**Kick-off: gait rehabilitation treadmill with powered legs**

We run gait-training rooms in hospitals and maintain the machines in them ourselves. Our therapists now move patients' legs by hand, which tires two people within half an hour. We need a treadmill exoskeleton: a walking belt, two powered legs that move the patient's own, and a hoist that bears part or all of the body weight. We will build 20 a year.

**Patients and training**
- Up to 150 kg, 1.55 to 1.90 m tall.
- Walking in the powered legs at up to 2.5 km/h. With the legs out of use, the belt alone reaches 8 km/h.
- Six hours of walking a day, 250 days a year.
- Patients arrive in wheelchairs up to 750 mm wide, which must reach the lifting place.
- The hoist raises them by at least 700 mm. If the power fails, staff must be able to free the patient and let them down.
- Each limb attachment carries 300 N. A handrail carries 1000 N downward, 150 mm off its middle.
- Patient and therapist can each stop the machine.

**Room**
- Floor space while training: 3.1 m long, 2.0 m wide. Ceiling: 3.1 m.
- Walking surface at most 150 mm above the floor and at least 450 mm wide.
- Total mass at most 1000 kg.
- Single-phase supply, 230 V, 2500 W. Electrical safety to IEC 60601-1.
- It carries our standard screens: a 40 inch display (VESA 200) for the patient and a 17 inch touchscreen (VESA 100) for the therapist.

**Making it**
Our workshop builds machinery from plate and bar. Twenty machines a year won't carry hardened moulds or press tools. The deburring drum takes pieces up to 300 mm long.

Please come back with a layout, the main sizing and an open list of weak points.

## Design

**What the walker asks of the machine**

The hoist and the deck each see 150 kg, about 1500 N. Taking the hip at 0.53 of stature plus 25 mm of shoe, it stands 850 to 1030 mm above the belt. Thighs run from 380 to 465 mm. With a 0.94 m stride, 2.5 km/h (0.69 m/s) gives 1.36 s a stride, or some 16,000 strides a day. In a sixth of that time the knee bends from 12 to 58 degrees, a mean of 203 deg/s.

**Two towers ahead of the patient**

A gantry over the belt would put posts beside the belt, where the legs have to swing away. A single tower would need one leg to reach across the walkway. I therefore use two towers, 760 mm apart, in front of the patient. Each carries a leg on an arm hinged 560 mm from the hip. The arms swing out 90 degrees, which leaves the ramp free for the wheelchair, 860 mm wide between its straps.

The patient hangs 620 mm before the tower fronts. The feet stand 955 mm before and 350 mm behind those fronts, so the patient's weight lies inside them. Towers and base are welded S235; the moving leg is mostly 6061.

**One link length for every leg**

Telescopic thighs would need 85 mm of stroke, just where the knee motor lies between the plates. Fixed links of 430 and 355 mm work if each cuff slides along its link and tilts on its rod. In side view that makes six moving members and eight joints: 3 x 6 - 2 x 8 = 2 freedoms, one for each drive.

Take a 380 mm thigh, the knee at 60 degrees and the ankle cuff 320 mm down the shank. The cuff lies 277 mm behind the machine's knee and 160 - 50 = 110 mm below it. The machine's knee then stands at 68 degrees with the cuff 298 mm along, inside its 240 to 395 mm. The controller has to correct for that difference in angle.

Constant-force bands would flex 16,000 times a day, so two long compression springs bear about half or more of each cuff's weight. Together they give 0.06 N/mm, about 3 N over 55 mm.

**Hip and knee drives**

A heavy patient's leg (24 kg at 0.38 m), the thigh link with its cuff (about 17 kg at 0.18 m) and the shank link with its cuff (about 11 kg at 0.56 m) ask 180 N m x sin 27° = 82 N m at the hip. The drive gives 90 N m, and 150 at peak. With the shank 54 degrees behind the vertical, the lower leg (9 kg at 0.25 m) and the shank link (11 kg at 0.13 m) ask 36 N m x sin 54° = 29 N m at the knee, which has 58. A smooth bend peaks at 1.5 x 203 = 305 deg/s. With a 380 mm thigh the machine's knee turns from 14 to 66 degrees in that time and peaks at 1.5 x 52 / 0.227 = 344. A limit of 300 would hold both back, so the drive may use the full 360 deg/s that the motor's 120 rpm gives through a 2:1 belt.

An in-line motor and gearbox on the hip axis would stand some 180 mm out beside the patient. A right-angle gearbox inside the arm and a 2:1 toothed belt need only a 62 mm cover. At peak the belt pulls 150 / 0.056 = 2.7 kN. The shaft is C45, 30 mm in its 6206 bearings and 25 mm at the pulley, where the shear is 49 MPa before the keyway. There is no brake, so staff can move the legs without power. Solid stops lie just beyond each working range.

**Cuffs that reach the limb**

Each cuff sits on a 16 mm rod with 82 mm of width adjustment. Drawn right out, at the hip's peak, the rod takes 150 / 0.282 = 532 N on a 216 mm lever: 115 N m over 402 mm³, or 286 MPa. S235 would yield, so the rod is quenched and tempered 42CrMo4.

**Raising the legs and the patient**

Tr30x6 screws drive both lifts and the hoist. Their 4 degree lead lies below a friction angle of about 6, so they hold without power; a ball screw would need a brake. Each leg lift travels 400 mm and puts the hip 825 to 1225 mm above the belt.

The hoist pushes two 55 x 8 tubes up through bushes 405 mm apart. The patient hangs 907 mm from the tubes: 1360 N m, or 56 MPa in each tube. At full height the 880 mm above the lid lets the hook sag about 8 mm; 40 x 5 tubes would let it sag 30. The screw carries 1.5 kN of patient, about 0.7 kN of moving parts and about 1.2 kN of bush friction (8 kN at 0.15), some 3.4 kN against 4.5 rated. A safety nut follows the main nut. A hand crank lets the patient down 300 mm in 25 turns.

**A walking surface 120 mm up**

The height is spent on 80 mm rollers, with the deck bearers lying between the belt's two runs. Above them come 20 mm rubber buffers, 24 mm plywood, a 1 mm phenolic face and the 2 mm belt. With friction of 0.2 the patient drags 294 N, or 12 N m at the roller against 22 rated. The motor stands in the left tower. Between the treads 530 mm of belt is open.

The ramp rises at 1:12. At 12 degrees it would be short, but a 150 kg patient in a 20 kg chair would need a push of 347 N, which is two people's work, and the chair could tip. At 1:12 the push is about 140 N. The slope is 1625 mm long and makes the machine 3.77 m, so it stands on its own ribs and comes off for training: two straps and two knobs hold it to the beams.

The sill and its nip guard stay. An end plate under the sill covers the roller, with two holes for the key that tensions the belt. It also stiffens the sill: patient and chair midway between the treads bend it with 1668 x 0.53 / 4 = 221 N m, which is 368 MPa in a flat sill, beyond its yield, and about 13 with the plate.

**What twenty a year allows**

Most pieces are laser-cut plate or sawn bar, drilled in jigs, with seats bored afterwards. Bearing seats that must line up are cut in one set-up where one piece holds them. The four drive covers are vacuum formed over simple drafted tools, and the cuff shells are sintered from PA12 powder, so neither needs a hardened mould. Small pieces go through the drum; on longer pieces the outer edges get a 0.3 mm break by machine.

**Mains, stops and moving leads**

A medical isolating transformer feeds everything, and the towers, their rear and side panels, the arms and the thighs have earth leads. The towers carry a stop button each, and a third is on a hand-held pendant. A stop brakes the drives, then removes their torque and drops the contactor. Hips and knees get torque only while both arms are bolted shut and the bumpers under both shanks are free. Leg cables hang in loops inside the towers and cross the hip between the plates.

**Building and reaching it**

The treadmill is built on one rail, the belt slid on, and the other rail closes it. The beams and towers follow, then hoist, lifts and lids. Lids and hoist guide are set until the slides run free, then reamed and dowelled. Legs are stacked on a bench from the outer plates inward and hung with their drives and lower arm skins on; the other skins and the cuffs follow. Harnesses go in before the side panels and drive covers. A worn walking belt is cut off and the new one spliced in place. Rear and side panels unscrew for service.

**Against the brief**

- Patient 150 kg: to be tested with a proof load. The patient alone puts 56 MPa in the hoist's tubes; boom, swivel and the deck under footfalls at 8 km/h have still to be worked out.
- Stature 1.55 to 1.90 m: met; the hip's 850 to 1030 mm lies within the lift's 825 to 1225, and a straight leg puts the ankle cuff at 270 to 355 mm of its 240 to 395.
- 2.5 km/h in the legs: to be tested. The knee peaks at 344 deg/s, close to its limit of 360, and accelerating asks at least 0.75 kg m² x 106 rad/s² = 79 N m there, of a peak of 100. The torque over a whole stride must be worked out before release.
- 8 km/h belt: met, about 9.8.
- Six hours a day: to be tested, after working out the life of belts and bearings at 4 million strides a year.
- Wheelchair 750 mm: met, 860 mm between the ramp's straps and 780 between the plates just ahead of the lifting place, up a slope of 1:12.
- Hoist travel 700 mm: met, 780.
- Freeing and lowering without power: provided; to be tested with a patient's weight.
- Cuff 300 N: 161 MPa in the rod; the rest of the path to be tested.
- Handrail 1000 N: met, about 100 MPa at the bolt holes of its S355 stem.
- Stops for patient and therapist: met, by the pendant in the patient's hand and a button on each tower.
- Floor 3.1 x 2.0 m: met with the legs in use, 2.15 x 1.67 m with the touchscreen out and the ramp's slope off; with the slope on it is 3.77 m long. Open legs need about 2.6 m, with the cuffs' straps hanging, so training on the belt alone misses the width. Quick-release cuffs would let the arms stay shut; otherwise you would have to grant more room.
- Ceiling 3.1 m: met, 2.75 m with the hoist up.
- Surface 150 mm high, 450 mm wide: met, 120 and 530.
- Mass 1000 kg: 872 planned; to be weighed.
- 230 V, 2500 W: to be tested. The main motors add up to 4.2 kW, so the controller must keep belt and legs from full power together.
- IEC 60601-1: to be tested.
- Both screens: met, on VESA 200 and VESA 100 plates.

Weak spots, all still open:

- The ramp's slope weighs about 34 kg, so two people must lift it off before training and put it back afterwards. Can your staff do that for each patient, or must it be split? A chair let go on it still runs back; it needs a wheel stop.
- An empty ankle cuff at the bottom of its slide touches the belt in at least the lowest 50 mm of leg travel. A catch must hold it up.
- The deck screws enter their buffers by only 6 mm, as the buffers' threads are 7 deep; their tightening torque has to be set.
- Blind holes in the arms' inner plates leave 3 mm of floor, so the drill needs a depth stop.
- The latch solenoid starts with 20 N against a 14 N spring. If friction and a warm coil take the other 6 N, the spring must be softer.

design.py (build123d, millimetres) builds the pieces and their assembly, and ends with product, the parts list, where each made piece names the folder of its shop programs. Part 1 of 7:

FILE: design.py
"""Gait rehabilitation treadmill exoskeleton: a treadmill, two towers, two powered legs and a patient hoist."""
import math

from build123d import *


X, Y, Z = Vector(1, 0, 0), Vector(0, 1, 0), Vector(0, 0, 1)
ORIGIN = (0, 0, 0)
CUT = Mode.SUBTRACT


def grid(us, vs):
    return [(u, v) for u in us for v in vs]


def both(offset, middle=0):
    return (middle - offset, middle + offset)


def polar(radius, angle):
    return (radius * math.cos(math.radians(angle)), radius * math.sin(math.radians(angle)))


def circle_of(pitch_d, count, start=0, centre=(0, 0)):
    return [(centre[0] + u, centre[1] + v) for u, v in (polar(pitch_d / 2, start + 360 * k / count) for k in range(count))]


# ---------------------------------------------------------------- standard sizes
PITCH = {3: 0.5, 4: 0.7, 5: 0.8, 6: 1, 8: 1.25, 10: 1.5, 12: 1.75, 16: 2}  # ISO 261 coarse
CLEAR = {3: 3.4, 4: 4.5, 5: 5.5, 6: 6.6, 8: 9, 10: 11, 12: 13.5}  # ISO 273 medium
CAP_HEAD = {3: (5.5, 2.5), 4: (7, 3), 5: (8.5, 4), 6: (10, 5), 8: (13, 6), 10: (16, 8), 12: (18, 10)}  # ISO 4762: head, key
SMALL_KEY = {3: 2, 4: 2.5, 5: 3, 6: 4, 8: 5, 10: 6, 12: 8}  # ISO 7380 and ISO 10642
SINK = 2.24  # ISO 10642 head, in diameters
RUN = 0.06  # play of a running fit
TIGHT = 0.02  # interference of a press fit
LEAD_IN, WASHER_T = 0.5, 1.6
EDGE_BREAK = 0.3  # on the outer cut edges of pieces too long for the tumbler; machined but left undrawn
DOWEL_D, DOWEL_L, DOWEL_SLIP = 5, 20, 5.03  # ISO 2338 m6

# ---------------------------------------------------------------- base: x from the centre line, y from the tower fronts
BEAM_X, BEAM_Y, BEAM_Z, BEAM_WALL = (405, 495), (-1355, 295), (25, 135), 5
JOINING_T, GUSSET_T, GUSSET_TOE, GUSSET_HEEL, GUSSET_TOP, GUSSET_COVER_T, BEAM_PLUG_D = 15, 10, -304, -4, 260, 3, 13
TOWER_BOLTS = grid((50, 220), (170, 230))
FOOT_X, FOOT_Y, FOOT_PAD_T, FOOT_BLOCK_Z = 533, -955, 8, (55, 105)
LEDGE_Y, LEDGE_T, LEDGE_BOLT_X = (-1100, -400), 12, 368
RAIL_X, RAIL_T, RAIL_Y, RAIL_Z = 320, 12, (-1350, 496), (30, 127)
ROLLER_D, ROLLER_WALL, ROLLER_HALF, ROLLER_Z = 80, 5, 308, 78
CROWN_L, CROWN = 90, 1  # both ends of a roller taper by this much, which centres the belt
IDLE_Y, DRIVE_Y, JOURNAL_D = -1275, 435, 20
STUB_PLUG, STUB_HOLLOW, STUB_END, DRIVE_STUB_END, DRIVE_KEY_AT = 35, (50, -25), 62, 163, 135
UNIT_BOLT, UNIT_FLANGE, UNIT_HALF = 45, 12, 56.5  # UCFL204
GUIDE_GAP, TAKE_UP_REACH, TAKE_UP_SLACK, INSERT_OFFSET = 76, (-61, 33), 6, 13  # T204 take-up unit in the rail's forked end
TAKE_UP_X, TAKE_UP_PLATE_T = RAIL_X + RAIL_T / 2, 12
TAKE_UP_SCREWS = grid([TAKE_UP_X], both(43, ROLLER_Z))
TORQUE_ARM_GAP, TORQUE_ARM_T, TORQUE_PIN, TORQUE_BUSH_D = 3, 10, (355, 215), 28
BELT_W, BELT_T = 600, 2
BEARER_Y, BEARER_W, BEARER_Z, BEARER_SCREW = (-1130, -425, 280), 60, (48, 73), 18
CUSHION_X, CUSHION_H, CUSHION_THREAD = 260, 20, 7  # rubber buffer B 30 x 20, with a shallow M8 hole in its upper plate
DECK_W, DECK_Y, DECK_T, DECK_FACE_T = 616, (-1225, 375), 24, 1
DECK_SCREWS = grid(both(CUSHION_X), BEARER_Y)
TREAD_X, TREAD_T, TREAD_END = 265, 8, 244
TREAD_LUG_X, TREAD_LUG_Y = 366, (-1190, -730, -270, 190)
TREAD_SCREWS = grid((RAIL_X + RAIL_T / 2, TREAD_LUG_X), TREAD_LUG_Y)
RAMP_W, RAMP_T, RAMP_SILL, RAMP_ANGLE, RAMP_BEND, RAMP_SLOPE = 990, 5, (-1384, -1240), math.degrees(math.atan(1 / 12)), 10, 1625
RAMP_SCREWS, RAMP_RIB_X, RAMP_RIB_T, MAT_T, MAT_MARGIN = grid(both(450), [-1300]), (-380, 0, 380), 8, 3, 70
RAMP_KNOBS, RAMP_STRAP_W, RAMP_STRAP_END, RAMP_STRAP_L = grid(both(450), [-1338]), 40, -1320, 60  # they hold the slope, which comes off for training
FLAP_W, FLAP_L, FLAP_EAR, FLAP_NOTCH, FLAP_ANGLE = 640, 330, 75, 22, 48
LIP_ROOT, LIP_L, LIP_ANGLE = 230, 77, 10  # between the treads the flap slopes down to the belt
HINGE_X, HINGE_W, HINGE_T, HINGE_GAP, HINGE_HOLE = 200, 56, 7, 2, (16, 19)
HOOD_Y, HOOD_TOP, HOOD_T, HOOD_BEND, HOOD_SKIRT = 245, 160, 4, 5, 116
HOOD_SCREWS = grid((340, 510), [130])
WHEEL_AT, WHEEL_D, WHEEL_W, WHEEL_ARM_T, WHEEL_BOLTS = (715, 53), 100, 35, 15, grid((580, 635), [138])

# ---------------------------------------------------------------- tower: x from its inner face
TOWER_X, TOWER_W, TOWER_D, TOWER_Z = 380, 275, 545, (25, 1680)
WALL_T, FLOOR_T, PANEL_T, LID_T, LID_LIP = 10, 10, 2, 20, 4
POST_W, POST_T = 35, 20
POST_X = TOWER_W - PANEL_T - POST_W
POST_Y = (PANEL_T + POST_T / 2, TOWER_D - PANEL_T - POST_T / 2)
BULKHEAD_Y, BULKHEAD_T = 298, 6
PANEL_Z = (300, 740, 1180, 1620)
PANEL_SCREWS = grid((WALL_T / 2, POST_X + 6), PANEL_Z)
SIDE_SCREWS = grid(POST_Y, (80, 590, 1100, 1600))
LID_WALL_SCREWS = grid([WALL_T / 2], (30, 170, 340, 515))
LID_POST_SCREWS = grid([POST_X + POST_W / 2], POST_Y)
LID_DOWELS = grid([WALL_T / 2], (60, 485))
PAD_AT = (170, 350)
CROSSBAR, CROSSBAR_WALL, CROSSBAR_AT, CROSSBAR_FLANGE_T = 80, 8, (205, 1365), 8
CROSSBAR_BOLTS = grid(both(70, CROSSBAR_AT[0]), both(40, CROSSBAR_AT[1]))
HANDLE_AT, HANDLE_D, HANDLE_WALL, HANDLE_L, STEM_W, STEM_T = (-130, 1357), 30, 5, 460, 70, 20
STEM_BOLTS = grid(both(22), both(20, CROSSBAR_AT[0]))
SELECTOR_AT, STOP_AT, BUTTON_HOLE, STOP_PANEL, STOP_POCKET_D = (120, 1585), (222, 150), 22.3, 4, 56  # IEC 60947-5-1 panel hole
RESET_AT, PENDANT_AT, PENDANT_SIZE, CRANK_CLIP_AT = (215, 420), (200, 1330), (44, 40, 120), (110, 660)

# ---------------------------------------------------------------- screw lifts
SCREW_D, SCREW_LEAD, SCREW_END_D = 30, 6, 14  # Tr30x6
SCREW_BEARING = (20, 47, 14, 3.6)  # 6204 NR: bore, outside, width, stand-out with its snap ring
HOIST_BEARING, HOIST_SHOULDER_D = (20, 47, 20.6, 10.6), 41  # 3204 A: it bears the patient, and stands on a shoulder
SCREW_SEAT_D = SCREW_BEARING[1] - TIGHT  # N7
FLOATING_SEAT_D, SCREW_FLOAT = SCREW_BEARING[1] + TIGHT, 2  # G7: each screw stands on its lower bearing, and the upper one slides
NUT_D, NUT_FLANGE_T, NUT_PCD, MOTOR_PCD = 45, 12, 58, 65
SHELF_T, SHELF_Z, SHELF_TAB_W = 15, 800, 60
LIFT_AT, LIFT_RANGE, LIFT_ROD_D, LIFT_BUSH_D, ROD_SEAT = (155, 160), (-275, 125), 30, 38, 12
LIFT_RODS = grid([LIFT_AT[0]], both(70, LIFT_AT[1]))
GUIDE_W, GUIDE_T, GUIDE_Y = 76, 20, (8, 294)
WEB_T, WEB_H, WEB_BACK, NECK_H, NECK_Z = 25, 250, 66, 90, 1270
WEB_SCREWS, WEB_DOWELS = grid([LIFT_AT[0]], (22, 48)), grid([LIFT_AT[0]], (35, 60))
HOIST_AT, HOIST_RANGE, HOIST_TUBE_D, HOIST_TUBE_WALL, HOIST_BUSH_D = (65, 170), (-410, 370), 55, 8, 65
HOIST_TUBES = grid([HOIST_AT[0]], both(80, HOIST_AT[1]))
HOIST_FOOT_Z, HOIST_GUIDE_Z, HOIST_SHELF_X = 285, 1280, 112
HOIST_GUIDE_SCREWS, HOIST_GUIDE_DOWELS, HOIST_SWITCH_Y = (45, 170, 283), grid((130, 210), [HOIST_GUIDE_Z + SHELF_T / 2]), 204
HOIST_PLAY = 0.3  # 0.2 is left once the bush is pressed in and the tube is plated
HOIST_GEAR = dict(frame=0, depth=0, stage=80, flange=60, motor=100)
SAFETY_NUT_GAP, SAFETY_NUT_H, SAFETY_NUT_DOGS = 3, 30, circle_of(38, 2)
LOWERING_BOX, LOWERING_REACH, LOWERING_SHAFT_D, CRANK_SQUARE, CRANK_R, CRANK_GRIP_D, CRANK_HOLE = 64, 200, 16, 12, 125, 22, 30
LOWERING_Z, LOWERING_MESH = HOIST_FOOT_Z - SHELF_T - LOWERING_BOX / 2, 16.2
CROSSHEAD_Z, CROSSHEAD_T, CROSSHEAD_X, CROSSHEAD_FLOOR = 840, 35, (14, 105), 10
SWITCH_BOX, SWITCH_HOLES, SWITCH_REACH = (28, 16, 10), [(-11.1, 5.15), (11.1, -5.15)], 12  # V3 microswitch

# ---------------------------------------------------------------- carriage, in tower coordinates
CARRIAGE_Z, CARRIAGE_X, CARRIAGE_H, CARRIAGE_Y = 1195, (12, 225), 510, (-20, -5)
NECK_SCREWS = grid([LIFT_AT[0]], (1243, 1278))
SWING_AT, SWING_PIN_D, SWING_BUSH_D, SWING_FLANGE, EAR_R = (215, -60), 20, 26, 3, 28
LUG_T, LUG_X, LUG_SCREW_X, KEEPER_X, KEEPER_T, KEEPER_D = 20, 15, (50, 115, 180), 19, 16, 65
OPEN_STOP_W = 20  # the tab that stops the open arm; it bears fully on an ear of the carriage plate, behind the hinge
PIN_GROOVE_D, PIN_GROOVE_Z = 17, both(4.2, -LUG_T / 2)
LEG_CABLE_AT, GROMMET_HOLE = (205, 1232), 25
RIDER_AT, LUG_MOUNT_AT, MOUNT_HOLE, MOUNT_STUD = (LIFT_AT[0] + GUIDE_W / 2, 60), (SWING_AT[0] + EAR_R, SWING_AT[1] + 6), 9, 6
# An apron below the carriage and a roller blind above it keep the front panel's slot shut
GUARD_X, GUARD_SCREW_X, GUARD_SCREW_Z, APRON_T, APRON_FOOT = (136, 226), (143, 185), both((WEB_H + GUIDE_T) / 2, NECK_Z), 2.5, 815
BLIND_T, BLIND_CASE, BLIND_FLANGE_T, BLIND_SCREWS = 0.3, 32, 2, grid((150, 212), [43])

# ---------------------------------------------------------------- leg: x from the outer face of the plate that carries the joint
# Thigh and shank have one length for all patients. The lift sets the leg's height, and in walking each cuff slides along its link
# and tilts on its rod, so the patient's hip and knee need not lie on the leg's axes.
HIP_AT, THIGH_L, SHANK_L, BUMPER_H = (566, -620, 1220), 430, 355, 20
HIP_RANGE, KNEE_RANGE = (-20, 35), (0, 70)
ARM_T, ARM_W, ARM_Z, ARM_L = 12, 147, (-100, 70), 593
LINK_T, LINK_STEP, LINK_GAP, THIGH_W, SHANK_W = 10, 16, 95, 110, 84
LINK_X = (-LINK_STEP - LINK_T - LINK_GAP, -LINK_STEP - LINK_T)  # between a link's plates
ARM_X = (ARM_T - ARM_W, -ARM_T)  # between the arm's plates
LINK_MID, ARM_MID = sum(LINK_X) / 2, sum(ARM_X) / 2
SKIN_T, SKIN_GAP, MEMBER_T = 1, 0.5, 20
THIGH_CORE, SHANK_CORE = THIGH_W / 2 - SKIN_GAP - SKIN_T, SHANK_W / 2 - SKIN_GAP - SKIN_T
ARM_MEMBER_W, ARM_MEMBER_SCREW, ARM_SKIN_SCREW, HIP_STOP_SCREW = 40, 10, 35, 12
ARM_TOP_MEMBERS = grid((65, 390), [ARM_Z[1] - SKIN_T - MEMBER_T / 2])
ARM_LOW_MEMBERS = grid((167, 390), [ARM_Z[0] + SKIN_T + MEMBER_T / 2])  # the first is the flexion stop
ARM_MEMBER_SCREWS = [(v, z) for y, z in ARM_TOP_MEMBERS + ARM_LOW_MEMBERS for v in both(ARM_MEMBER_SCREW, y)]
ARM_PIN = (TOWER_X + SWING_AT[0] - HIP_AT[0], SWING_AT[1] - HIP_AT[1])
ROOT_Y, ROOT_Z = 470, (ARM_Z[0] + LUG_T / 2, ARM_Z[1] - LUG_T / 2)
ROOT_OUTER_Y, ROOT_INNER_Y = (482, 499, 516), (482, 516, 580)
ARM_CABLE_AT, ARM_MOUNT_AT, ARM_EARTH_AT = (-104, 445), (230, 5), (310, 52)
BOLT_D, BOLT_Z, BOLT_THROW, CROSS_PIN_D, PIN_SLOT_W = 16, 24, 19, 6, 6.2
LOCK_AT, LOCK_TURN, LOCK_SHAFT_D, LEVER_T, LEVER_Z, DETENT_R = (-74, 500), 18, 12, 12, 36, 30
LOCK_HANDLE_Z, LOCK_HANDLE_SEAT, LOCK_HANDLE_L, LOCK_HANDLE_RISE, LOCK_HANDLE_TURN = 86, 10, 100, 20, -45
LOCK_LEAD_AT, LOCK_LEAD_NOTCH, LOCK_TIE_X, FORK_W, LOCK_FLAT = (-33, 1185), (32, 40), 110, 24, 4.5
FORK_SCREW_ANGLE = LOCK_HANDLE_TURN - 90 - LOCK_TURN / 2
THIGH_MEMBER_Z, SHANK_MEMBER_Z = (-110, -368), (-70, MEMBER_T / 2 - SHANK_L)
THIGH_SCREW_Y, SHANK_SCREW_Y = 48, 33
STOP_BAR_W, STOP_BAR_T, STOP_BAR_SCREW = 25, 15, 8
STOP_BAR_Z = THIGH_CORE - STOP_BAR_T / 2
THIGH_SCREWS = grid(both(THIGH_SCREW_Y), THIGH_MEMBER_Z) + grid(both(STOP_BAR_SCREW), [STOP_BAR_Z])
SHANK_SCREWS = grid(both(SHANK_SCREW_Y), SHANK_MEMBER_Z)
SENSOR_WAY, CLIP_AT, THIGH_EARTH_AT = (-58, 49), (10, -52), (-56, -43)
BUMPER_SCREWS, BUMPER_BASE = grid([LINK_MID], both(21)), 4
LEAD_HOLE, LEAD_SLOT, LEAD_D, THIGH_LEAD_AT, SHANK_LEAD_AT = 8, 6, 3.3, (-64, 36), (-88, 28)  # the bumper's lead

# ---------------------------------------------------------------- hip and knee: z along the shaft, x upward
JOINT_BEARING = (30, 62, 16, 5)  # 6206 NR
JOINT_SEAT_D = JOINT_BEARING[1] - TIGHT  # N7
SHAFT_D, SHAFT_BORE, PULLEY_SEAT_D, COLLAR_D, COLLAR_Z = 30, 30.03, 25, 38, (-104, -86)
THREAD_Z, LOCK_WASHER_T = (7, 15), 1.25  # M30x1.5 for a KM6 nut and MB6 washer
TAB_W, TAB_H = 5, 2.5  # the inner tab of the MB6 washer, DIN 5406
TAB_SLOT_W, TAB_SLOT_DEPTH, TAB_SLOT_Z = 6, 3, (JOINT_BEARING[3], THREAD_Z[1])  # through the thread, for that tab
KEY, HUB_KEY_Z, PULLEY_KEY_Z = (8, 7, 28, 4), -56, 33  # DIN 6885: width, height, length, depth in the shaft
ROLLER_KEY = (6, 6, 40, 3.5)
HUB_D, HUB_FLANGE_D, HUB_FLANGE_T, HUB_NOSE_D, HUB_SET_Z = 52, 76, 14, 40, -70
HUB_SCREWS, CAP_SCREWS = circle_of(63, 6), circle_of(79, 4, 45)
CAP_D, CAP_T = 94, 8
BELT_PITCH, TOOTHED_W, PULLEY_TEETH, PINION_TEETH, PULLEY_Z, PINION_Z = 8, 30, 44, 22, (16, 50), (15, 51)  # HTD 8M
PULLEY_R, PINION_R = (teeth * BELT_PITCH / math.tau for teeth in (PULLEY_TEETH, PINION_TEETH))
BELT_BACK, BELT_LAND, TOOTH_R, TOOTH_SINK = 1.55, 0.69, 2.4, 1.45
HIP_SPAN, KNEE_SPAN, HIP_DRIVE_ANGLE = 206.1, 165.6, -100
HIP_PINION = polar(HIP_SPAN, HIP_DRIVE_ANGLE + 90)
GEAR_SCREWS, GEAR_NOSE_D, GEAR_SHAFT_D, NOSE_OUT, FITTING_T = grid(both(24), both(24)), 40, 20, 4, 10
GEAR_FLOAT = 2.5  # the gearbox shifts in its holes to tension the belt
# The drive pulley slides onto the keyed shaft, H7 on h7. The shaft ends short, so the end washer clamps the pulley to the collar.
GEAR_COLLAR_D, PINION_BORE, PINION_DRAW, END_WASHER_T = 25, 20.03, 0.5, 3
HIP_GEAR = dict(frame=80, depth=82, nose=16, stage=57, flange=80, motor=125)
KNEE_GEAR = dict(frame=66, depth=60, nose=14, stage=45, flange=60, motor=100)
BELT_GEAR = dict(frame=84, depth=104, nose=0, stage=60, flange=100, motor=160)
BELT_GEAR_SCREWS, MOTOR_SOCKET = grid(both(28), both(55)), (20, 9, 10)
BLOCK_R, BLOCK_W, BLOCK_T, BLOCK_SCREW_AT = (34, 54), 32, 6, grid([44], both(8))
KNEE_STOP_R, KNEE_STOP_T, KNEE_STOP_SCREWS = (48, 62), 15, grid([-54], both(9.5))
KNEE_OVER, BLOCKS_MEET = 3, 37  # degrees past each end of the range, and between the middles of two blocks as they meet
BLOCK_ANGLES = (KNEE_RANGE[1] + KNEE_OVER + BLOCKS_MEET - 180, KNEE_RANGE[0] - KNEE_OVER - BLOCKS_MEET + 180)
TARGET_R, TARGET_OVER, TARGET_SCREWS = (28, 56), 1.5, [polar(40, angle) for angle in both(10)]
TARGET_ANGLES = dict(hip=HIP_DRIVE_ANGLE - sum(HIP_RANGE) / 2, knee=sum(KNEE_RANGE) / 2)
SENSOR_R, SENSOR_W, SENSOR_T, SENSOR_SCREWS, SENSOR_SLOT_R = (48, 76), 12, 8, grid((62, 71), [0]), 98
COVER_H, COVER_WALL, COVER_DRAFT, COVER_EDGE, COVER_WASHER_T, COVER_POSTS = 60, 2, 3, 10, 1, grid([108], both(21))
HIP_COVER, KNEE_COVER = (HIP_SPAN, 70, 50), (KNEE_SPAN, 66, 48)  # centres, radius at the joint, radius at the pinion

# ---------------------------------------------------------------- cuffs
SLIDE_ROD_D, SLIDE_ROD_X, SLIDE_BUSH, SLIDE_SEAT_D = 16, both(30, LINK_MID), (26, 36), 26.03  # ISO 10285 series 3, bonded
TONGUE_W, TONGUE_H, TONGUE_END, TONGUE_SCREWS = 24, 40, -177, grid((-144, -166), both(10))
# Each slide's rods and springs, and its carriage's limits about the tongue
THIGH_SLIDE = dict(rods=grid(SLIDE_ROD_X[:1], both(36)), springs=grid([-82], both(43.5)), x=(-120, -73), w=104, z=(-38, 62), members=THIGH_MEMBER_Z)
ANKLE_SLIDE = dict(rods=grid(SLIDE_ROD_X, [0]), springs=grid([LINK_MID], both(8)), x=(-120, -27), w=40, z=(-80, 20), members=SHANK_MEMBER_Z)
PLUG_WAY, MOTOR_WAY = (-107.5, 40), (-87, 70)
BALANCE_D, BALANCE_WIRE, BALANCE_COILS, BALANCE_FREE = 10.2, 0.7, 95, 415  # two long, soft springs bear most of a cuff's weight
SPRING_ROD_D, BALANCE_POCKET = 8, (11, 95)
THIGH_SLIDER_Z, THIGH_FITTED, ANKLE_SLIDER_Z = -320, 120, {1: -170, -1: -255}  # an empty thigh cuff rests at the bottom, and is raised to fit the patient
BRACKET_T, BRACKET_ROOT, BRACKET_SLOT_W = 20, -133, 14
CLAMP_X, CLAMP_L, CLAMP_T, CLAMP_Z, CLAMP_SCREWS = -260, 44, 30, (-15, 25), grid(both(13), [16])
CUFF_ROD_D, CUFF_ROD_L, PIVOT_PIN_D, WAVE_H = 16, 154, 10, 0.5
CUFF_BOSS_D, CUFF_RECESS, CUFF_FLOOR, CUFF_SOCKET = 36, 6, 5, 28
# r is inside the shell, which turns on its rod; the thigh's pad takes a thigh 170 across
THIGH_CUFF = dict(r=95, h=100, x=-431, drop=100, strap_w=90)
ANKLE_CUFF = dict(r=52, h=90, x=-432, drop=140, strap_w=66)
SHELL_T, PAD_T, PAD_LIP, PAD_TONGUE = 6, 10, 6, (95, 42)
ANKLE_WRAP, STRAP_T, STRAP_WINDOW, STRAP_LAP, TAIL_L, TAIL_W = 340, 2, 40, 45, 160, 38
WRAP_GLUED, WRAP_REACH, WRAP_HANG = 45, 52, 175

# ---------------------------------------------------------------- boom: x from the swivel toward the root, z from its underside
BOOM_Z, BOOM_W, BOOM_H, BOOM_WALL, BOOM_ANGLE = 2210, 70, 110, 6, 60
ROOT_PLATE_X, ROOT_PLATE_Y, BOOM_GUSSET_T = (8, 20), (-30, 305), 8  # in tower coordinates
JAW_T, JAW_L, JAW_H = 44, 270, 54
JAW_Z = (BOOM_H - 1.5 * JAW_H, BOOM_H - JAW_H / 2)
JAW_BOLT_Y = [v for _, y in HOIST_TUBES for v in both(39, y)]
HOUSING_D, HOUSING_FLAT, SPINDLE_D, SPINDLE_BUSH_D, CELL_D, CELL_H, CELL_SCREWS = 90, 28, 35, 41, 86, 20, circle_of(68, 3, 60)
LOCK_PLATE_D, LOCK_PLATE_Z, NOTCH_R, NOTCH_PLAY, LATCH_ROLLER_D = 180, (-15.2, -3.2), 85, 0.3, 19
NOTCH_ANGLE = -8  # the lever lies square to the notch, so a turning load can't lift it
CROSSPIECE_W, CROSSPIECE_L, CROSSPIECE_T, DISC_D, DISC_T, DISC_SCREWS = 110, 390, 25, 124, 10, circle_of(96, 4, 45)
CROSSPIECE_Z = LOCK_PLATE_Z[0] - CROSSPIECE_T / 2
BAR_L, BAR_T, BAR_Z, BAR_BOLTS = 410, 6, (-70, -10), grid((-36, 0, 36), [CROSSPIECE_Z])
STRAP_X, STRAP_Z, STRAP_HOLES, ANCHOR_T = 190, -57, 13, 3
LATCH_AT, LATCH_BLOCK_Z, LATCH_SCREWS = (100, -52), (10, 111), grid(both(17, 100), (26, 60, 94))
SOLENOID_X, SOLENOID_Z, SOLENOID_STROKE, SPRING_L, ANGLE_T = (150, 215), 134, 14, 35, 4
SOLENOID_FEET, SOLENOID_SCREWS = grid([132], both(20)), grid(both(13), [SOLENOID_Z])
LATCH_COVER_X, LATCH_COVER_HEM, LATCH_COVER_TOP, LATCH_COVER_T, LATCH_COVER_SCREWS = (55, 300), 91, 167, 2, grid((170, 270), [97])
LATCH_COVER_W = BOOM_W + 0.4  # inside, with room for the powder on cover and boom

# ---------------------------------------------------------------- screens
TOUCH_SIZE, TOUCH_Z, TOUCH_PIVOT, TOUCH_ARM_L, TOUCH_ARM_ANGLE = (380, 315, 50), 1593, (70, 200), 424, -28
PIVOT_D, PIVOT_H, PIVOT_CAP_H, TOUCH_ARM_T, TOUCH_POST = 80, 40, 22, 20, 30
VESA_100, VESA_200, VESA_T, TOUCH_POST_SCREWS = grid(both(50), both(50)), grid(both(100), both(100)), 5, grid([0], both(25))
DISPLAY_SOCKETS, TOUCH_SOCKETS = {"HDMI": -300, "C13": 200}, {"USB-C": 0}
DISPLAY_SIZE, DISPLAY_AT = (975, 585, 70), (98, 690, 1875)  # the middle of its back
MAST, MAST_WALL, MAST_Z, MAST_FOOT_T, MAST_BOLTS = 50, 4, (1410, 1550), 10, grid((440, 520), (1430, 1530))

# ---------------------------------------------------------------- electrics, on the back of each bulkhead
BAY_X, BAY_Y, EAR_X, EAR_T = 124, BULKHEAD_Y + BULKHEAD_T, 100, 2
ROW = dict(transformer=270, switchgear=480, terminals=630, supply=780, control=890, hip=1010, knee=1170, lift=1340, top=1520)
UNIT_SCREWS, TRANSFORMER_SCREWS = grid(both(EAR_X), [0]), grid(both(EAR_X), both(60))
BOARD_SIZE, BOARD_HOLES, BOARD_STAND = (110, 80, 1.6), grid(both(50), both(35)), 10
INLET_AT, INLET_CUT, INLET_SCREWS = (94, 150), (34, 50), grid([0], both(31))  # IEC 60320 C20
BOARD_PLUGS = {"J1": (36.1, -30), "J2": (0.7, -30), "J3": (-25.7, 32), "J4": (7.4, 32), "J5": (33.6, 32)}
EARTH_AT, LEG_EARTH_AT, EARTH_H, TRUNK_X = (150, 390), (262, 1230), 14, 60
EARTH_TAB_H, EARTH_TABS = 10, dict(rear=((BAY_X, TOWER_D - PANEL_T, 370), -Y), side=((TOWER_W - PANEL_T, 480, 400), -X))
LACING_BARS, LACING_D, LACING_SEAT = grid(both(TRUNK_X, BAY_X), [535]) + grid([238], (350, 250)), 10, 5
WAY_D, WAY_X, WAYS = 28, 250, dict(boom=890, leg=1130, lift=1370, hoist=1580, stop=1640)
LINK_WAYS, HOIST_WAYS, SCREEN_WAY = grid([517], (60, 96)), grid([32], (400, 1262)), (124, 1480)
GRIP_BORE = dict(leg=17, lift=12, hoist=10, stop=4)
BULKHEAD_WAYS = grid([WAY_X], WAYS.values()) + HOIST_WAYS


# ================================================================ features
def on_x(x, points):
    return [(x, u, v) for u, v in points]


def on_y(y, points):
    return [(u, y, v) for u, v in points]


def on_z(z, points):
    return [(u, v, z) for u, v in points]


def moved(points, by):
    return [(u + by[0], v + by[1]) for u, v in points]


def turned(points, angle, by=(0, 0)):
    c, s = polar(1, angle)
    return moved([(u * c - v * s, u * s + v * c) for u, v in points], by)


def facing(point, way, x_way=None):
    """A place whose z points along way."""
    return Location(Plane(origin=point, x_dir=x_way or (Z if abs(way.Z) < 0.01 else way.cross(Y)), z_dir=way))


def span(us, vs, radius=0, mode=Mode.ADD):
    """A rectangle between two pairs of limits."""
    with Locations((sum(us) / 2, sum(vs) / 2)):
        if radius:
            RectangleRounded(abs(us[1] - us[0]), abs(vs[1] - vs[0]), radius, mode=mode)
        else:
            Rectangle(abs(us[1] - us[0]), abs(vs[1] - vs[0]), mode=mode)


def outline(*points, mode=Mode.ADD):
    Polygon(*points, align=None, mode=mode)


def discs(points, d, mode=Mode.ADD):
    with Locations(*points):
        Circle(d / 2, mode=mode)


def slot(a, b, width, mode=Mode.ADD):
    with Locations(((a[0] + b[0]) / 2, (a[1] + b[1]) / 2)):
        SlotCenterToCenter(math.dist(a, b), width, rotation=math.degrees(math.atan2(b[1] - a[1], b[0] - a[0])), mode=mode)


def pear(length, r0, r1):
    """The face round two circles, the second at length along x."""
    angle = math.degrees(math.acos((r0 - r1) / length))
    (a, b), (c, d) = [polar(r0, angle), polar(r0, -angle)], moved([polar(r1, -angle), polar(r1, angle)], (length, 0))
    return Face(Wire([Edge.make_three_point_arc(a, (-r0, 0), b), Edge.make_line(b, c),
                      Edge.make_three_point_arc(c, (length + r1, 0), d), Edge.make_line(d, a)]))


def bend(centre, radius, thickness, start, end):
    """The section of a sheet bent to an inner radius, between two angles."""
    inner, outer = (moved([polar(r, a) for a in (start, (start + end) / 2, end)], centre) for r in (radius, radius + thickness))
    add(Face(Wire([Edge.make_three_point_arc(*outer), Edge.make_line(outer[2], inner[2]),
                   Edge.make_three_point_arc(*inner[::-1]), Edge.make_line(inner[0], outer[0])])))


def box_section(us, vs, wall):
    span(us, vs, 1.5 * wall)
    span((us[0] + wall, us[1] - wall), (vs[0] + wall, vs[1] - wall), 0.5 * wall, CUT)


def block(xs, ys, zs, mode=Mode.ADD):
    with Locations((sum(xs) / 2, sum(ys) / 2, sum(zs) / 2)):
        Box(abs(xs[1] - xs[0]), abs(ys[1] - ys[0]), abs(zs[1] - zs[0]), mode=mode)


def boss(points, way, d, length, mode=Mode.ADD):
    with Locations(*[facing(point, way) for point in points]):
        Cylinder(d / 2, length, align=(Align.CENTER, Align.CENTER, Align.MIN), mode=mode)


def drill(points, face, d, depth):
    """Holes into the face that looks along face; a thread is drawn at its major diameter."""
    boss(points, -face, d, depth, CUT)


def cone_mouth(points, face, d):
    with Locations(*[facing(point, -face) for point in points]):
        Cone(d / 2, d / 2 - min(d / 2 - 1, 7), min(d / 2 - 1, 7), align=(Align.CENTER, Align.CENTER, Align.MIN), mode=CUT)


def countersink(points, face, m, depth):
    drill(points, face, CLEAR[m], depth)
    cone_mouth(points, face, SINK * m)


def seat(points, face, d, depth):
    """A bore that fits, with its lead-in."""
    drill(points, face, d, depth)
    cone_mouth(points, face, d + 2 * LEAD_IN)


def through_seat(points, face, d, depth):
    """The same with a lead-in at both ends, for a piece that serves either way up."""
    seat(points, face, d, depth)
    cone_mouth([Vector(point) - face * depth for point in points], -face, d + 2 * LEAD_IN)


def lathe(*steps, bore=0, edge=LEAD_IN, mode=Mode.ADD):
    """A turned body about z from (diameter, from, to) steps, with its end edges broken."""
    skin = [(d / 2, z) for d, z0, z1 in steps for z in (z0, z1)]
    (r0, z0), (r1, z1), r = skin[0], skin[-1], bore / 2
    if edge:
        skin = [(r0 - edge, z0), (r0, z0 + edge), *skin[1:-1], (r1, z1 - edge), (r1 - edge, z1)]
    core = [(r + edge, z1), (r, z1 - edge), (r, z0 + edge), (r + edge, z0)] if bore and edge else [(r, z1), (r, z0)]
    revolve(Face(Wire.make_polygon(on_y(0, skin + core))), Axis.Z, mode=mode)


def hexagon(across, zs, mode=Mode.ADD):
    corners = on_z(zs[0], circle_of(across / math.cos(math.pi / 6), 6))
    extrude(Face(Wire.make_polygon(corners)), amount=zs[1] - zs[0], dir=Z, mode=mode)


def key_shape(key, shaft_d, z, mode=Mode.ADD):
    """A round-ended key, or its seat, on the +x side of a shaft along z."""
    width, height, length, depth = key
    with BuildSketch(Plane.YZ.offset(shaft_d / 2 - depth)) as shape:
        slot(*grid([0], both((length - width) / 2, z)), width)
    extrude(shape.sketch, amount=height, mode=mode)


def other_hand(part):
    with BuildPart() as left:
        add(part.mirror(Plane.YZ))
    return left.part


# ================================================================ base and treadmill
def make_side_beam():
    with BuildPart() as beam:
        with BuildSketch(Plane.XZ.offset(-BEAM_Y[1])):
            box_section(BEAM_X, BEAM_Z, BEAM_WALL)
        extrude(amount=BEAM_Y[1] - BEAM_Y[0])
        drill(on_z(BEAM_Z[1], RAMP_SCREWS[1:] + RAMP_KNOBS[1:]), Z, 5, BEAM_WALL)
        drill([(sum(BEAM_X) / 2, FOOT_Y, BEAM_Z[1])], Z, BEAM_PLUG_D, BEAM_WALL)  # vents the welded tube
    return beam.part


def make_beam_end():
    with BuildPart() as end:
        with BuildSketch(Plane.XZ):
            span(BEAM_X, BEAM_Z, 1.5 * BEAM_WALL)
        extrude(amount=3)
    return end.part


def make_joining_plate():
    low = TOWER_Z[0] + FLOOR_T
    with BuildPart() as plate:
        with BuildSketch(Plane.YZ):
            outline((GUSSET_TOE, low), (BEAM_Y[1], low), (BEAM_Y[1], GUSSET_TOP), (0, GUSSET_TOP), (GUSSET_TOE, BEAM_Z[1]))
        extrude(amount=JOINING_T)
        drill(on_x(0, TOWER_BOLTS), -X, 12, JOINING_T)
    return plate.part


def make_beam_gusset():
    with BuildPart() as gusset:
        with BuildSketch(Plane.YZ):
            outline((GUSSET_TOE, 90), (GUSSET_HEEL, 90), (GUSSET_HEEL, GUSSET_TOP), (GUSSET_TOE, BEAM_Z[1]))
        extrude(amount=GUSSET_T)
    return gusset.part


GUSSET_SLOPE = (GUSSET_HEEL - GUSSET_TOE, GUSSET_TOP - BEAM_Z[1])
GUSSET_PLUG_AT = (sum(BEAM_X) / 2, 235)


def make_gusset_cover():
    with BuildPart() as cover:
        with BuildSketch(Plane.XY.offset(-GUSSET_COVER_T)):
            span(BEAM_X, (13, math.hypot(*GUSSET_SLOPE) - 2))
            discs([GUSSET_PLUG_AT], BEAM_PLUG_D, CUT)
        extrude(amount=GUSSET_COVER_T)
    return cover.part


def make_foot_plate():
    with BuildPart() as plate:
        with BuildSketch(Plane.YZ):
            span(both(70), both(42, sum(BEAM_Z) / 2), 4)
        extrude(amount=FOOT_PAD_T)
    return plate.part


def make_foot_block():
    with BuildPart() as foot:
        block(both(FOOT_X - BEAM_X[1] - FOOT_PAD_T), both(40), FOOT_BLOCK_Z)
        drill([(0, 0, FOOT_BLOCK_Z[0])], -Z, 16, FOOT_BLOCK_Z[1] - FOOT_BLOCK_Z[0])
    return foot.part


def make_beam_ledge():
    with BuildPart() as ledge:
        block((-26, BEAM_X[0] - LEDGE_BOLT_X), both(40), (0, LEDGE_T))
        drill(on_z(LEDGE_T, grid([0], both(20))), Z, 8, LEDGE_T)
    return ledge.part


def make_rail_lug():
    with BuildPart() as lug:
        block((RAIL_X + RAIL_T - LEDGE_BOLT_X, 27), both(40), (0, LEDGE_T))
        countersink(on_z(LEDGE_T, grid([0], both(20))), Z, 8, LEDGE_T)
    return lug.part


BEARER_SCREWS = [(v, sum(BEARER_Z) / 2) for y in BEARER_Y for v in both(BEARER_SCREW, y)]


def make_treadmill_rail():
    with BuildPart() as rail:
        with BuildSketch(Plane.YZ):
            span(RAIL_Y, RAIL_Z)
            discs([(DRIVE_Y, ROLLER_Z)], 32, CUT)
            span((RAIL_Y[0] - 10, IDLE_Y + TAKE_UP_REACH[1] + TAKE_UP_SLACK), both(GUIDE_GAP / 2 + 0.15, ROLLER_Z), 3, CUT)
        extrude(amount=RAIL_T)
        drill(on_x(RAIL_T, grid(both(UNIT_BOLT, DRIVE_Y), [ROLLER_Z])), X, 10, RAIL_T)
        drill(on_x(RAIL_T, BEARER_SCREWS), X, CLEAR[8], RAIL_T)
        drill(on_z(RAIL_Z[1], grid([RAIL_T / 2], TREAD_LUG_Y)), Z, 5, 13)
        drill(on_y(RAIL_Y[0], moved(TAKE_UP_SCREWS, (-RAIL_X, 0))), -Y, 5, 16)
    return rail.part


def make_take_up_plate():
    """It bears the draw bolt, which tensions and tracks the belt from the ramp's end."""
    with BuildPart() as plate:
        block(both(15, TAKE_UP_X), (RAIL_Y[0] - TAKE_UP_PLATE_T, RAIL_Y[0]), (RAIL_Z[0] - 1, RAIL_Z[1] - 0.5))
        drill(on_y(RAIL_Y[0], TAKE_UP_SCREWS), Y, CLEAR[5], TAKE_UP_PLATE_T)
        drill([(TAKE_UP_X, RAIL_Y[0], ROLLER_Z)], Y, CLEAR[12], TAKE_UP_PLATE_T)
    return plate.part


def make_tread_lug():
    with BuildPart() as lug:
        block((RAIL_X + RAIL_T - TREAD_LUG_X, 10), both(20), (-LEDGE_T, 0))
        drill([ORIGIN], Z, 5, LEDGE_T)
    return lug.part


def make_deck_bearer():
    with BuildPart() as bearer:
        block(both(RAIL_X), both(BEARER_W / 2), BEARER_Z)
        for side in (1, -1):
            drill(on_x(side * RAIL_X, grid(both(BEARER_SCREW), [sum(BEARER_Z) / 2])), X * side, 8, 24)
        drill(on_z(BEARER_Z[1], grid(both(CUSHION_X), [0])), Z, 8, BEARER_Z[1] - BEARER_Z[0])
    return bearer.part


def make_deck():
    with BuildPart() as deck:
        with BuildSketch():
            span(both(DECK_W / 2), DECK_Y, 10)
        extrude(amount=DECK_T)
        countersink(on_z(DECK_T, DECK_SCREWS), Z, 8, DECK_T)
    return deck.part


def make_deck_face():
    """The waxed sheet that the belt slides on."""
    with BuildPart() as face:
        with BuildSketch():
            span(both(DECK_W / 2), DECK_Y, 10)
            discs(DECK_SCREWS, 19, CUT)
        extrude(amount=DECK_FACE_T)
    return face.part


def make_roller_tube():
    with BuildPart() as tube:
        lathe((ROLLER_D, *both(ROLLER_HALF - CROWN_L)), bore=ROLLER_D - 2 * ROLLER_WALL, edge=0)
    return tube.part


def make_roller_stub(end=STUB_END, bearing_x=TAKE_UP_X - INSERT_OFFSET):
    """A roller's tapered end with its journal; a long plug and a shoulder line it up in the tube."""
    shoulder, inner = bearing_x - ROLLER_HALF, -CROWN_L - STUB_PLUG
    with BuildPart() as stub:
        lathe((ROLLER_D - 2 * ROLLER_WALL - 0.03, inner, -CROWN_L), (ROLLER_D, -CROWN_L, 5 - CROWN_L), (ROLLER_D - CROWN, -5, 0),
              (28, 0, shoulder), (JOURNAL_D + TIGHT, shoulder, end), edge=1)
        drill([(0, 0, inner)], -Z, STUB_HOLLOW[0], STUB_HOLLOW[1] - inner)
    return stub.part


def make_drive_stub():
    with BuildPart() as stub:
        add(make_roller_stub(DRIVE_STUB_END, RAIL_X + RAIL_T + 2))
        key_shape(ROLLER_KEY, JOURNAL_D, DRIVE_KEY_AT, CUT)
    return stub.part


def make_torque_arm():
    """The belt's gearbox rides on the roller's shaft; this arm only keeps it from turning, through a rubber bush."""
    centre = (DRIVE_Y, ROLLER_Z)
    with BuildPart() as arm:
        with BuildSketch(Plane.YZ):
            span(both(64, DRIVE_Y), both(42, ROLLER_Z), 6)
            slot(centre, TORQUE_PIN, 48)
            discs([centre], 40, CUT)
        extrude(amount=TORQUE_ARM_T)
        drill(on_x(0, turned(BELT_GEAR_SCREWS, 90, centre)), -X, 8, TORQUE_ARM_T)
        through_seat(on_x(0, [TORQUE_PIN]), -X, TORQUE_BUSH_D, TORQUE_ARM_T)
    return arm.part


def make_right_tread():
    with BuildPart() as tread:
        with BuildSketch():
            span((TREAD_X, BEAM_X[0] - 1), (BEAM_Y[0], GUSSET_TOE - 8))
            span((TREAD_X, BEAM_X[0] - JOINING_T - 1), (BEAM_Y[0], -2))
            span((TREAD_X, TOWER_X - 1), (BEAM_Y[0], TREAD_END))
        extrude(amount=TREAD_T)
        countersink(on_z(TREAD_T, TREAD_SCREWS), Z, 5, TREAD_T)
    return tread.part


def make_left_tread():
    return other_hand(make_right_tread())


RAMP_HEAD = (RAMP_SILL[0] - 2, BEAM_Z[1] + RAMP_T)  # where the slope's upper face begins
FLAP_AXIS = (0, RAMP_SILL[1] + HINGE_GAP, BEAM_Z[1] + RAMP_T + HINGE_T)
HINGE_SCREW_X = [u for x in both(HINGE_X) for u in both(HINGE_HOLE[0], x)]


def make_ramp_sill():
    top = BEAM_Z[1] + RAMP_T
    with BuildPart() as sill:
        block(both(RAMP_W / 2), RAMP_SILL, (BEAM_Z[1], top))
        countersink(on_z(top, RAMP_SCREWS), Z, 5, RAMP_T)
        drill(on_z(top, RAMP_KNOBS), Z, CLEAR[5], RAMP_T)
        drill(on_z(top, grid(HINGE_SCREW_X, [FLAP_AXIS[1] - HINGE_HOLE[1]])), Z, 5, RAMP_T)
    return sill.part


def make_ramp_end_plate():
    """It covers the roller and stiffens the sill; a key reaches the belt's draw bolts through its holes."""
    with BuildPart() as plate:
        block(both(RAMP_W / 2), (RAMP_SILL[0], RAMP_SILL[0] + RAMP_T), (RAIL_Z[0], BEAM_Z[1]))
        drill(on_y(RAMP_SILL[0], grid(both(TAKE_UP_X), [ROLLER_Z])), -Y, 16, RAMP_T)
    return plate.part


def make_ramp():
    with BuildPart() as ramp:
        with BuildSketch(Plane.YZ.offset(-RAMP_W / 2)):
            outline(*turned([(0, -RAMP_T), (0, 0), (-RAMP_SLOPE, 0), (-RAMP_SLOPE, -RAMP_T)], RAMP_ANGLE, RAMP_HEAD))
        extrude(amount=RAMP_W)
    return ramp.part


def make_ramp_strap():
    (y, z), tip = RAMP_HEAD, turned([(-RAMP_STRAP_L, RAMP_T), (-RAMP_STRAP_L, 0)], RAMP_ANGLE, RAMP_HEAD)
    with BuildPart() as strap:
        with BuildSketch(Plane.YZ.offset(-RAMP_STRAP_W / 2)):
            outline((RAMP_STRAP_END, z), (RAMP_STRAP_END, z + RAMP_T), (y, z + RAMP_T), *tip, (y, z))
        extrude(amount=RAMP_STRAP_W)
        drill([(0, RAMP_KNOBS[0][1], z + RAMP_T)], Z, CLEAR[5], RAMP_T)
    return strap.part


def make_ramp_rib():
    head, toe = turned([(-10, -RAMP_T), (120 - RAMP_SLOPE, -RAMP_T)], RAMP_ANGLE, RAMP_HEAD)
    with BuildPart() as rib:
        with BuildSketch(Plane.YZ.offset(-RAMP_RIB_T / 2)):
            outline(head, toe, (toe[0], 0), (head[0], 0))
        extrude(amount=RAMP_RIB_T)
    return rib.part


def make_nip_guard():
    with BuildPart() as guard:  # keeps fingers out where the belt runs in under the sill
        block(both(TREAD_X - 5), (RAMP_SILL[1] - 10, RAMP_SILL[1]), (RAIL_Z[1], BEAM_Z[1]))
    return guard.part


def make_ramp_mat():
    with BuildPart() as mat:
        with BuildSketch():
            span(both(RAMP_W / 2 - MAT_MARGIN), (4 - RAMP_SLOPE, -2), 5)
        extrude(amount=MAT_T)
    return mat.part


LIP_HALF = FLAP_W / 2 - FLAP_EAR - RAMP_T


def flap_plan():
    """The flap without its lip: two ears land on the treads."""
    notch = FLAP_W / 2 - FLAP_EAR
    edge = [(notch, LIP_ROOT - RAMP_T), (notch, FLAP_L - FLAP_NOTCH), (notch + 14, FLAP_L)]
    with BuildSketch() as plan:
        span(both(FLAP_W / 2), (HINGE_GAP, FLAP_L), 8)
        outline(*edge, *[(-x, y) for x, y in edge[::-1]], mode=CUT)
        span(both(LIP_HALF), (LIP_ROOT - RAMP_T, LIP_ROOT))
    return plan.sketch


def make_bridge_flap():
    plan, under = flap_plan(), -HINGE_T - RAMP_T
    knee = (LIP_ROOT, under - RAMP_BEND)
    with BuildPart() as flap:
        with BuildSketch(Plane.XY.offset(under)):
            add(plan)
        extrude(amount=RAMP_T)
        with BuildSketch(Plane.YZ.offset(-LIP_HALF)):
            bend(knee, RAMP_BEND, RAMP_T, 90 - LIP_ANGLE, 90)
            outline(*turned([(0, RAMP_BEND), (LIP_L, RAMP_BEND), (LIP_L, RAMP_BEND + RAMP_T), (0, RAMP_BEND + RAMP_T)], -LIP_ANGLE, knee))
        extrude(amount=2 * LIP_HALF)
        drill(on_z(-HINGE_T, grid(HINGE_SCREW_X, [HINGE_HOLE[1]])), Z, 5, RAMP_T)
    return flap.part

def make_connecting_plate():
    corner = HOOD_BEND + HOOD_T
    side, back, level = TOWER_X - corner, TOWER_D - corner, HOOD_TOP - corner
    with BuildPart() as hood:
        with BuildSketch(Plane.XZ.offset(6 - back)):
            span(both(side), (HOOD_TOP - HOOD_T, HOOD_TOP))
            for way, start in ((1, 0), (-1, 90)):
                bend((way * side, level), HOOD_BEND, HOOD_T, start, start + 90)
                span((way * (TOWER_X - HOOD_T), way * TOWER_X), (HOOD_SKIRT, level))
        extrude(amount=back - 6 - HOOD_Y)
        with BuildSketch(Plane.YZ.offset(6 - side)):
            span((back - 6, back), (HOOD_TOP - HOOD_T, HOOD_TOP))
            bend((back, level), HOOD_BEND, HOOD_T, 0, 90)
            span((TOWER_D - HOOD_T, TOWER_D), (RAIL_Z[0], level))
        extrude(amount=2 * (side - 6))
        for way in (1, -1):
            drill(on_x(way * TOWER_X, HOOD_SCREWS), X * way, 4, HOOD_T)
    return hood.part


def make_wheel_arm():
    with BuildPart() as arm:
        with BuildSketch(Plane.YZ):
            slot(WHEEL_BOLTS[0], WHEEL_BOLTS[1], 44)
            slot(WHEEL_BOLTS[1], WHEEL_AT, 44)
        extrude(amount=WHEEL_ARM_T)
        drill(on_x(0, WHEEL_BOLTS), -X, CLEAR[10], WHEEL_ARM_T)
        drill(on_x(0, [WHEEL_AT]), -X, 12, WHEEL_ARM_T)
    return arm.part


# ================================================================ towers
LIFT_SWITCH_Z = [end + z for end, z in zip(LIFT_RANGE, both(WEB_H / 2 + GUIDE_T + SWITCH_REACH, NECK_Z))]
HOIST_SWITCH_Z = (CROSSHEAD_Z + HOIST_RANGE[0] - SWITCH_REACH, CROSSHEAD_Z + CROSSHEAD_T + HOIST_RANGE[1] + SWITCH_REACH)
LIFT_SWITCHES = [facing((LIFT_AT[0], BULKHEAD_Y, z), -Y, way) for z, way in zip(LIFT_SWITCH_Z, (X, -X))]
HOIST_SWITCHES = [facing((WALL_T, HOIST_SWITCH_Y, z), X, way) for z, way in zip(HOIST_SWITCH_Z, (Y, -Y))]


def switch_holes(places, height=0):
    return [(place * Pos(u, v, height)).position for place in places for u, v in SWITCH_HOLES]


def tower_wall():
    """The inner wall, with an ear for the transport wheel and a slot that drops over the roller's shaft."""
    back = TOWER_D - PANEL_T
    with BuildPart() as wall:
        with BuildSketch(Plane.YZ):
            span((PANEL_T, back), TOWER_Z)
            outline((back, TOWER_Z[0]), (660, 120), (660, HOOD_TOP), (back, HOOD_TOP))
            slot((DRIVE_Y, 0), (DRIVE_Y, ROLLER_Z), 30, CUT)
            discs(LINK_WAYS, WAY_D, CUT)
        extrude(amount=WALL_T)
        drill(on_x(0, TOWER_BOLTS), -X, CLEAR[12], WALL_T)
        drill(on_x(0, HOOD_SCREWS), -X, CLEAR[4], WALL_T)
        drill(on_x(0, WHEEL_BOLTS), -X, 10, WALL_T)
        drill(on_x(0, CROSSBAR_BOLTS), -X, 8, WALL_T)
        drill(on_z(TOWER_Z[1], LID_WALL_SCREWS), Z, 6, 20)
        drill(on_z(TOWER_Z[1], LID_DOWELS), Z, DOWEL_D, DOWEL_L / 2 + 2)
        for y, way in ((PANEL_T, -Y), (back, Y)):
            drill(on_y(y, PANEL_SCREWS[:len(PANEL_Z)]), way, 4, 12)
    return wall.part


def make_right_tower_wall():
    with BuildPart() as wall:
        add(tower_wall())
        countersink(on_x(0, grid(HOIST_GUIDE_SCREWS, [HOIST_GUIDE_Z + SHELF_T / 2])), -X, 8, WALL_T)
        drill(on_x(0, HOIST_GUIDE_DOWELS), -X, DOWEL_D, WALL_T)
        drill(on_x(0, MAST_BOLTS), -X, 8, WALL_T)
        drill(switch_holes(HOIST_SWITCHES), X, 3, WALL_T)
    return wall.part


def make_left_tower_wall():
    with BuildPart() as wall:
        add(tower_wall())
        drill(on_x(0, [TORQUE_PIN]), -X, 10, WALL_T)
    return other_hand(wall.part)


def make_right_tower_floor(notch=(90, 15)):
    with BuildPart() as floor:
        with BuildSketch():
            span((WALL_T, TOWER_W - PANEL_T), (PANEL_T, TOWER_D - PANEL_T))
            span((0, BEAM_X[1] + 3 - TOWER_X), (0, BULKHEAD_Y), mode=CUT)
            span((0, notch[0]), both(notch[1], DRIVE_Y), mode=CUT)
        extrude(amount=FLOOR_T)
        drill(on_z(0, [PAD_AT] + LACING_BARS), -Z, 10, FLOOR_T)
    return floor.part


def make_left_tower_floor():
    return other_hand(make_right_tower_floor((132, 68)))  # the belt's gearbox floats in the notch


def make_tower_post():
    with BuildPart() as post:
        block((0, POST_W), both(POST_T / 2), (TOWER_Z[0] + FLOOR_T, TOWER_Z[1]))
        drill(on_y(-POST_T / 2, grid([PANEL_SCREWS[-1][0] - POST_X], PANEL_Z)), -Y, 4, POST_T)
        drill([(POST_W, 0, z) for y, z in SIDE_SCREWS if y == POST_Y[0]], X, 4, 12)
        drill([(POST_W / 2, 0, TOWER_Z[1])], Z, 6, 20)
    return post.part


def make_bulkhead():
    with BuildPart() as plate:
        with BuildSketch(Plane.XZ.offset(-BAY_Y)):
            span((WALL_T, TOWER_W - PANEL_T), (TOWER_Z[0] + FLOOR_T, TOWER_Z[1] - 1))
            discs(BULKHEAD_WAYS, WAY_D, CUT)
            for x, z in ((LIFT_AT[0], SHELF_Z), (HOIST_AT[0], HOIST_FOOT_Z)):  # the shelves' tabs place them for welding
                span(both(SHELF_TAB_W / 2 + 0.15, x), (z - SHELF_T, z + 0.3), mode=CUT)
        extrude(amount=BULKHEAD_T)
        for row in ("switchgear", "terminals", "supply", "control", "hip", "knee", "top"):
            drill(on_y(BAY_Y, moved(UNIT_SCREWS, (BAY_X, ROW[row]))), Y, 5, BULKHEAD_T)
        drill(on_y(BAY_Y, moved(BOARD_HOLES, (BAY_X, ROW["lift"]))), Y, 3, BULKHEAD_T)
        drill(on_y(BAY_Y, moved(TRANSFORMER_SCREWS, (BAY_X, ROW["transformer"]))), Y, 6, BULKHEAD_T)
        drill(on_y(BAY_Y, [EARTH_AT, LEG_EARTH_AT]), Y, 5, BULKHEAD_T)
        drill(switch_holes(LIFT_SWITCHES), -Y, 3, BULKHEAD_T)
    return plate.part


def make_lift_shelf():
    inner, outer = both(GUIDE_W / 2, LIFT_AT[0])
    with BuildPart() as shelf:
        with BuildSketch(Plane.XY.offset(-SHELF_T)):
            span((inner, TOWER_W - 10), (PANEL_T + POST_T, BULKHEAD_Y))
            span(both(SHELF_TAB_W / 2, LIFT_AT[0]), (BULKHEAD_Y, BAY_Y - 1))
            span((outer, TOWER_W + 10), (44, 280), 10, CUT)  # the leg's cables hang through here
        extrude(amount=SHELF_T)
        through_seat(on_z(0, [LIFT_AT]), Z, SCREW_SEAT_D, SHELF_T)
        drill(on_z(0, circle_of(MOTOR_PCD, 4, 45, LIFT_AT)), Z, CLEAR[6], SHELF_T)
        drill(on_z(0, LIFT_RODS), Z, CLEAR[10], SHELF_T)
    return shelf.part
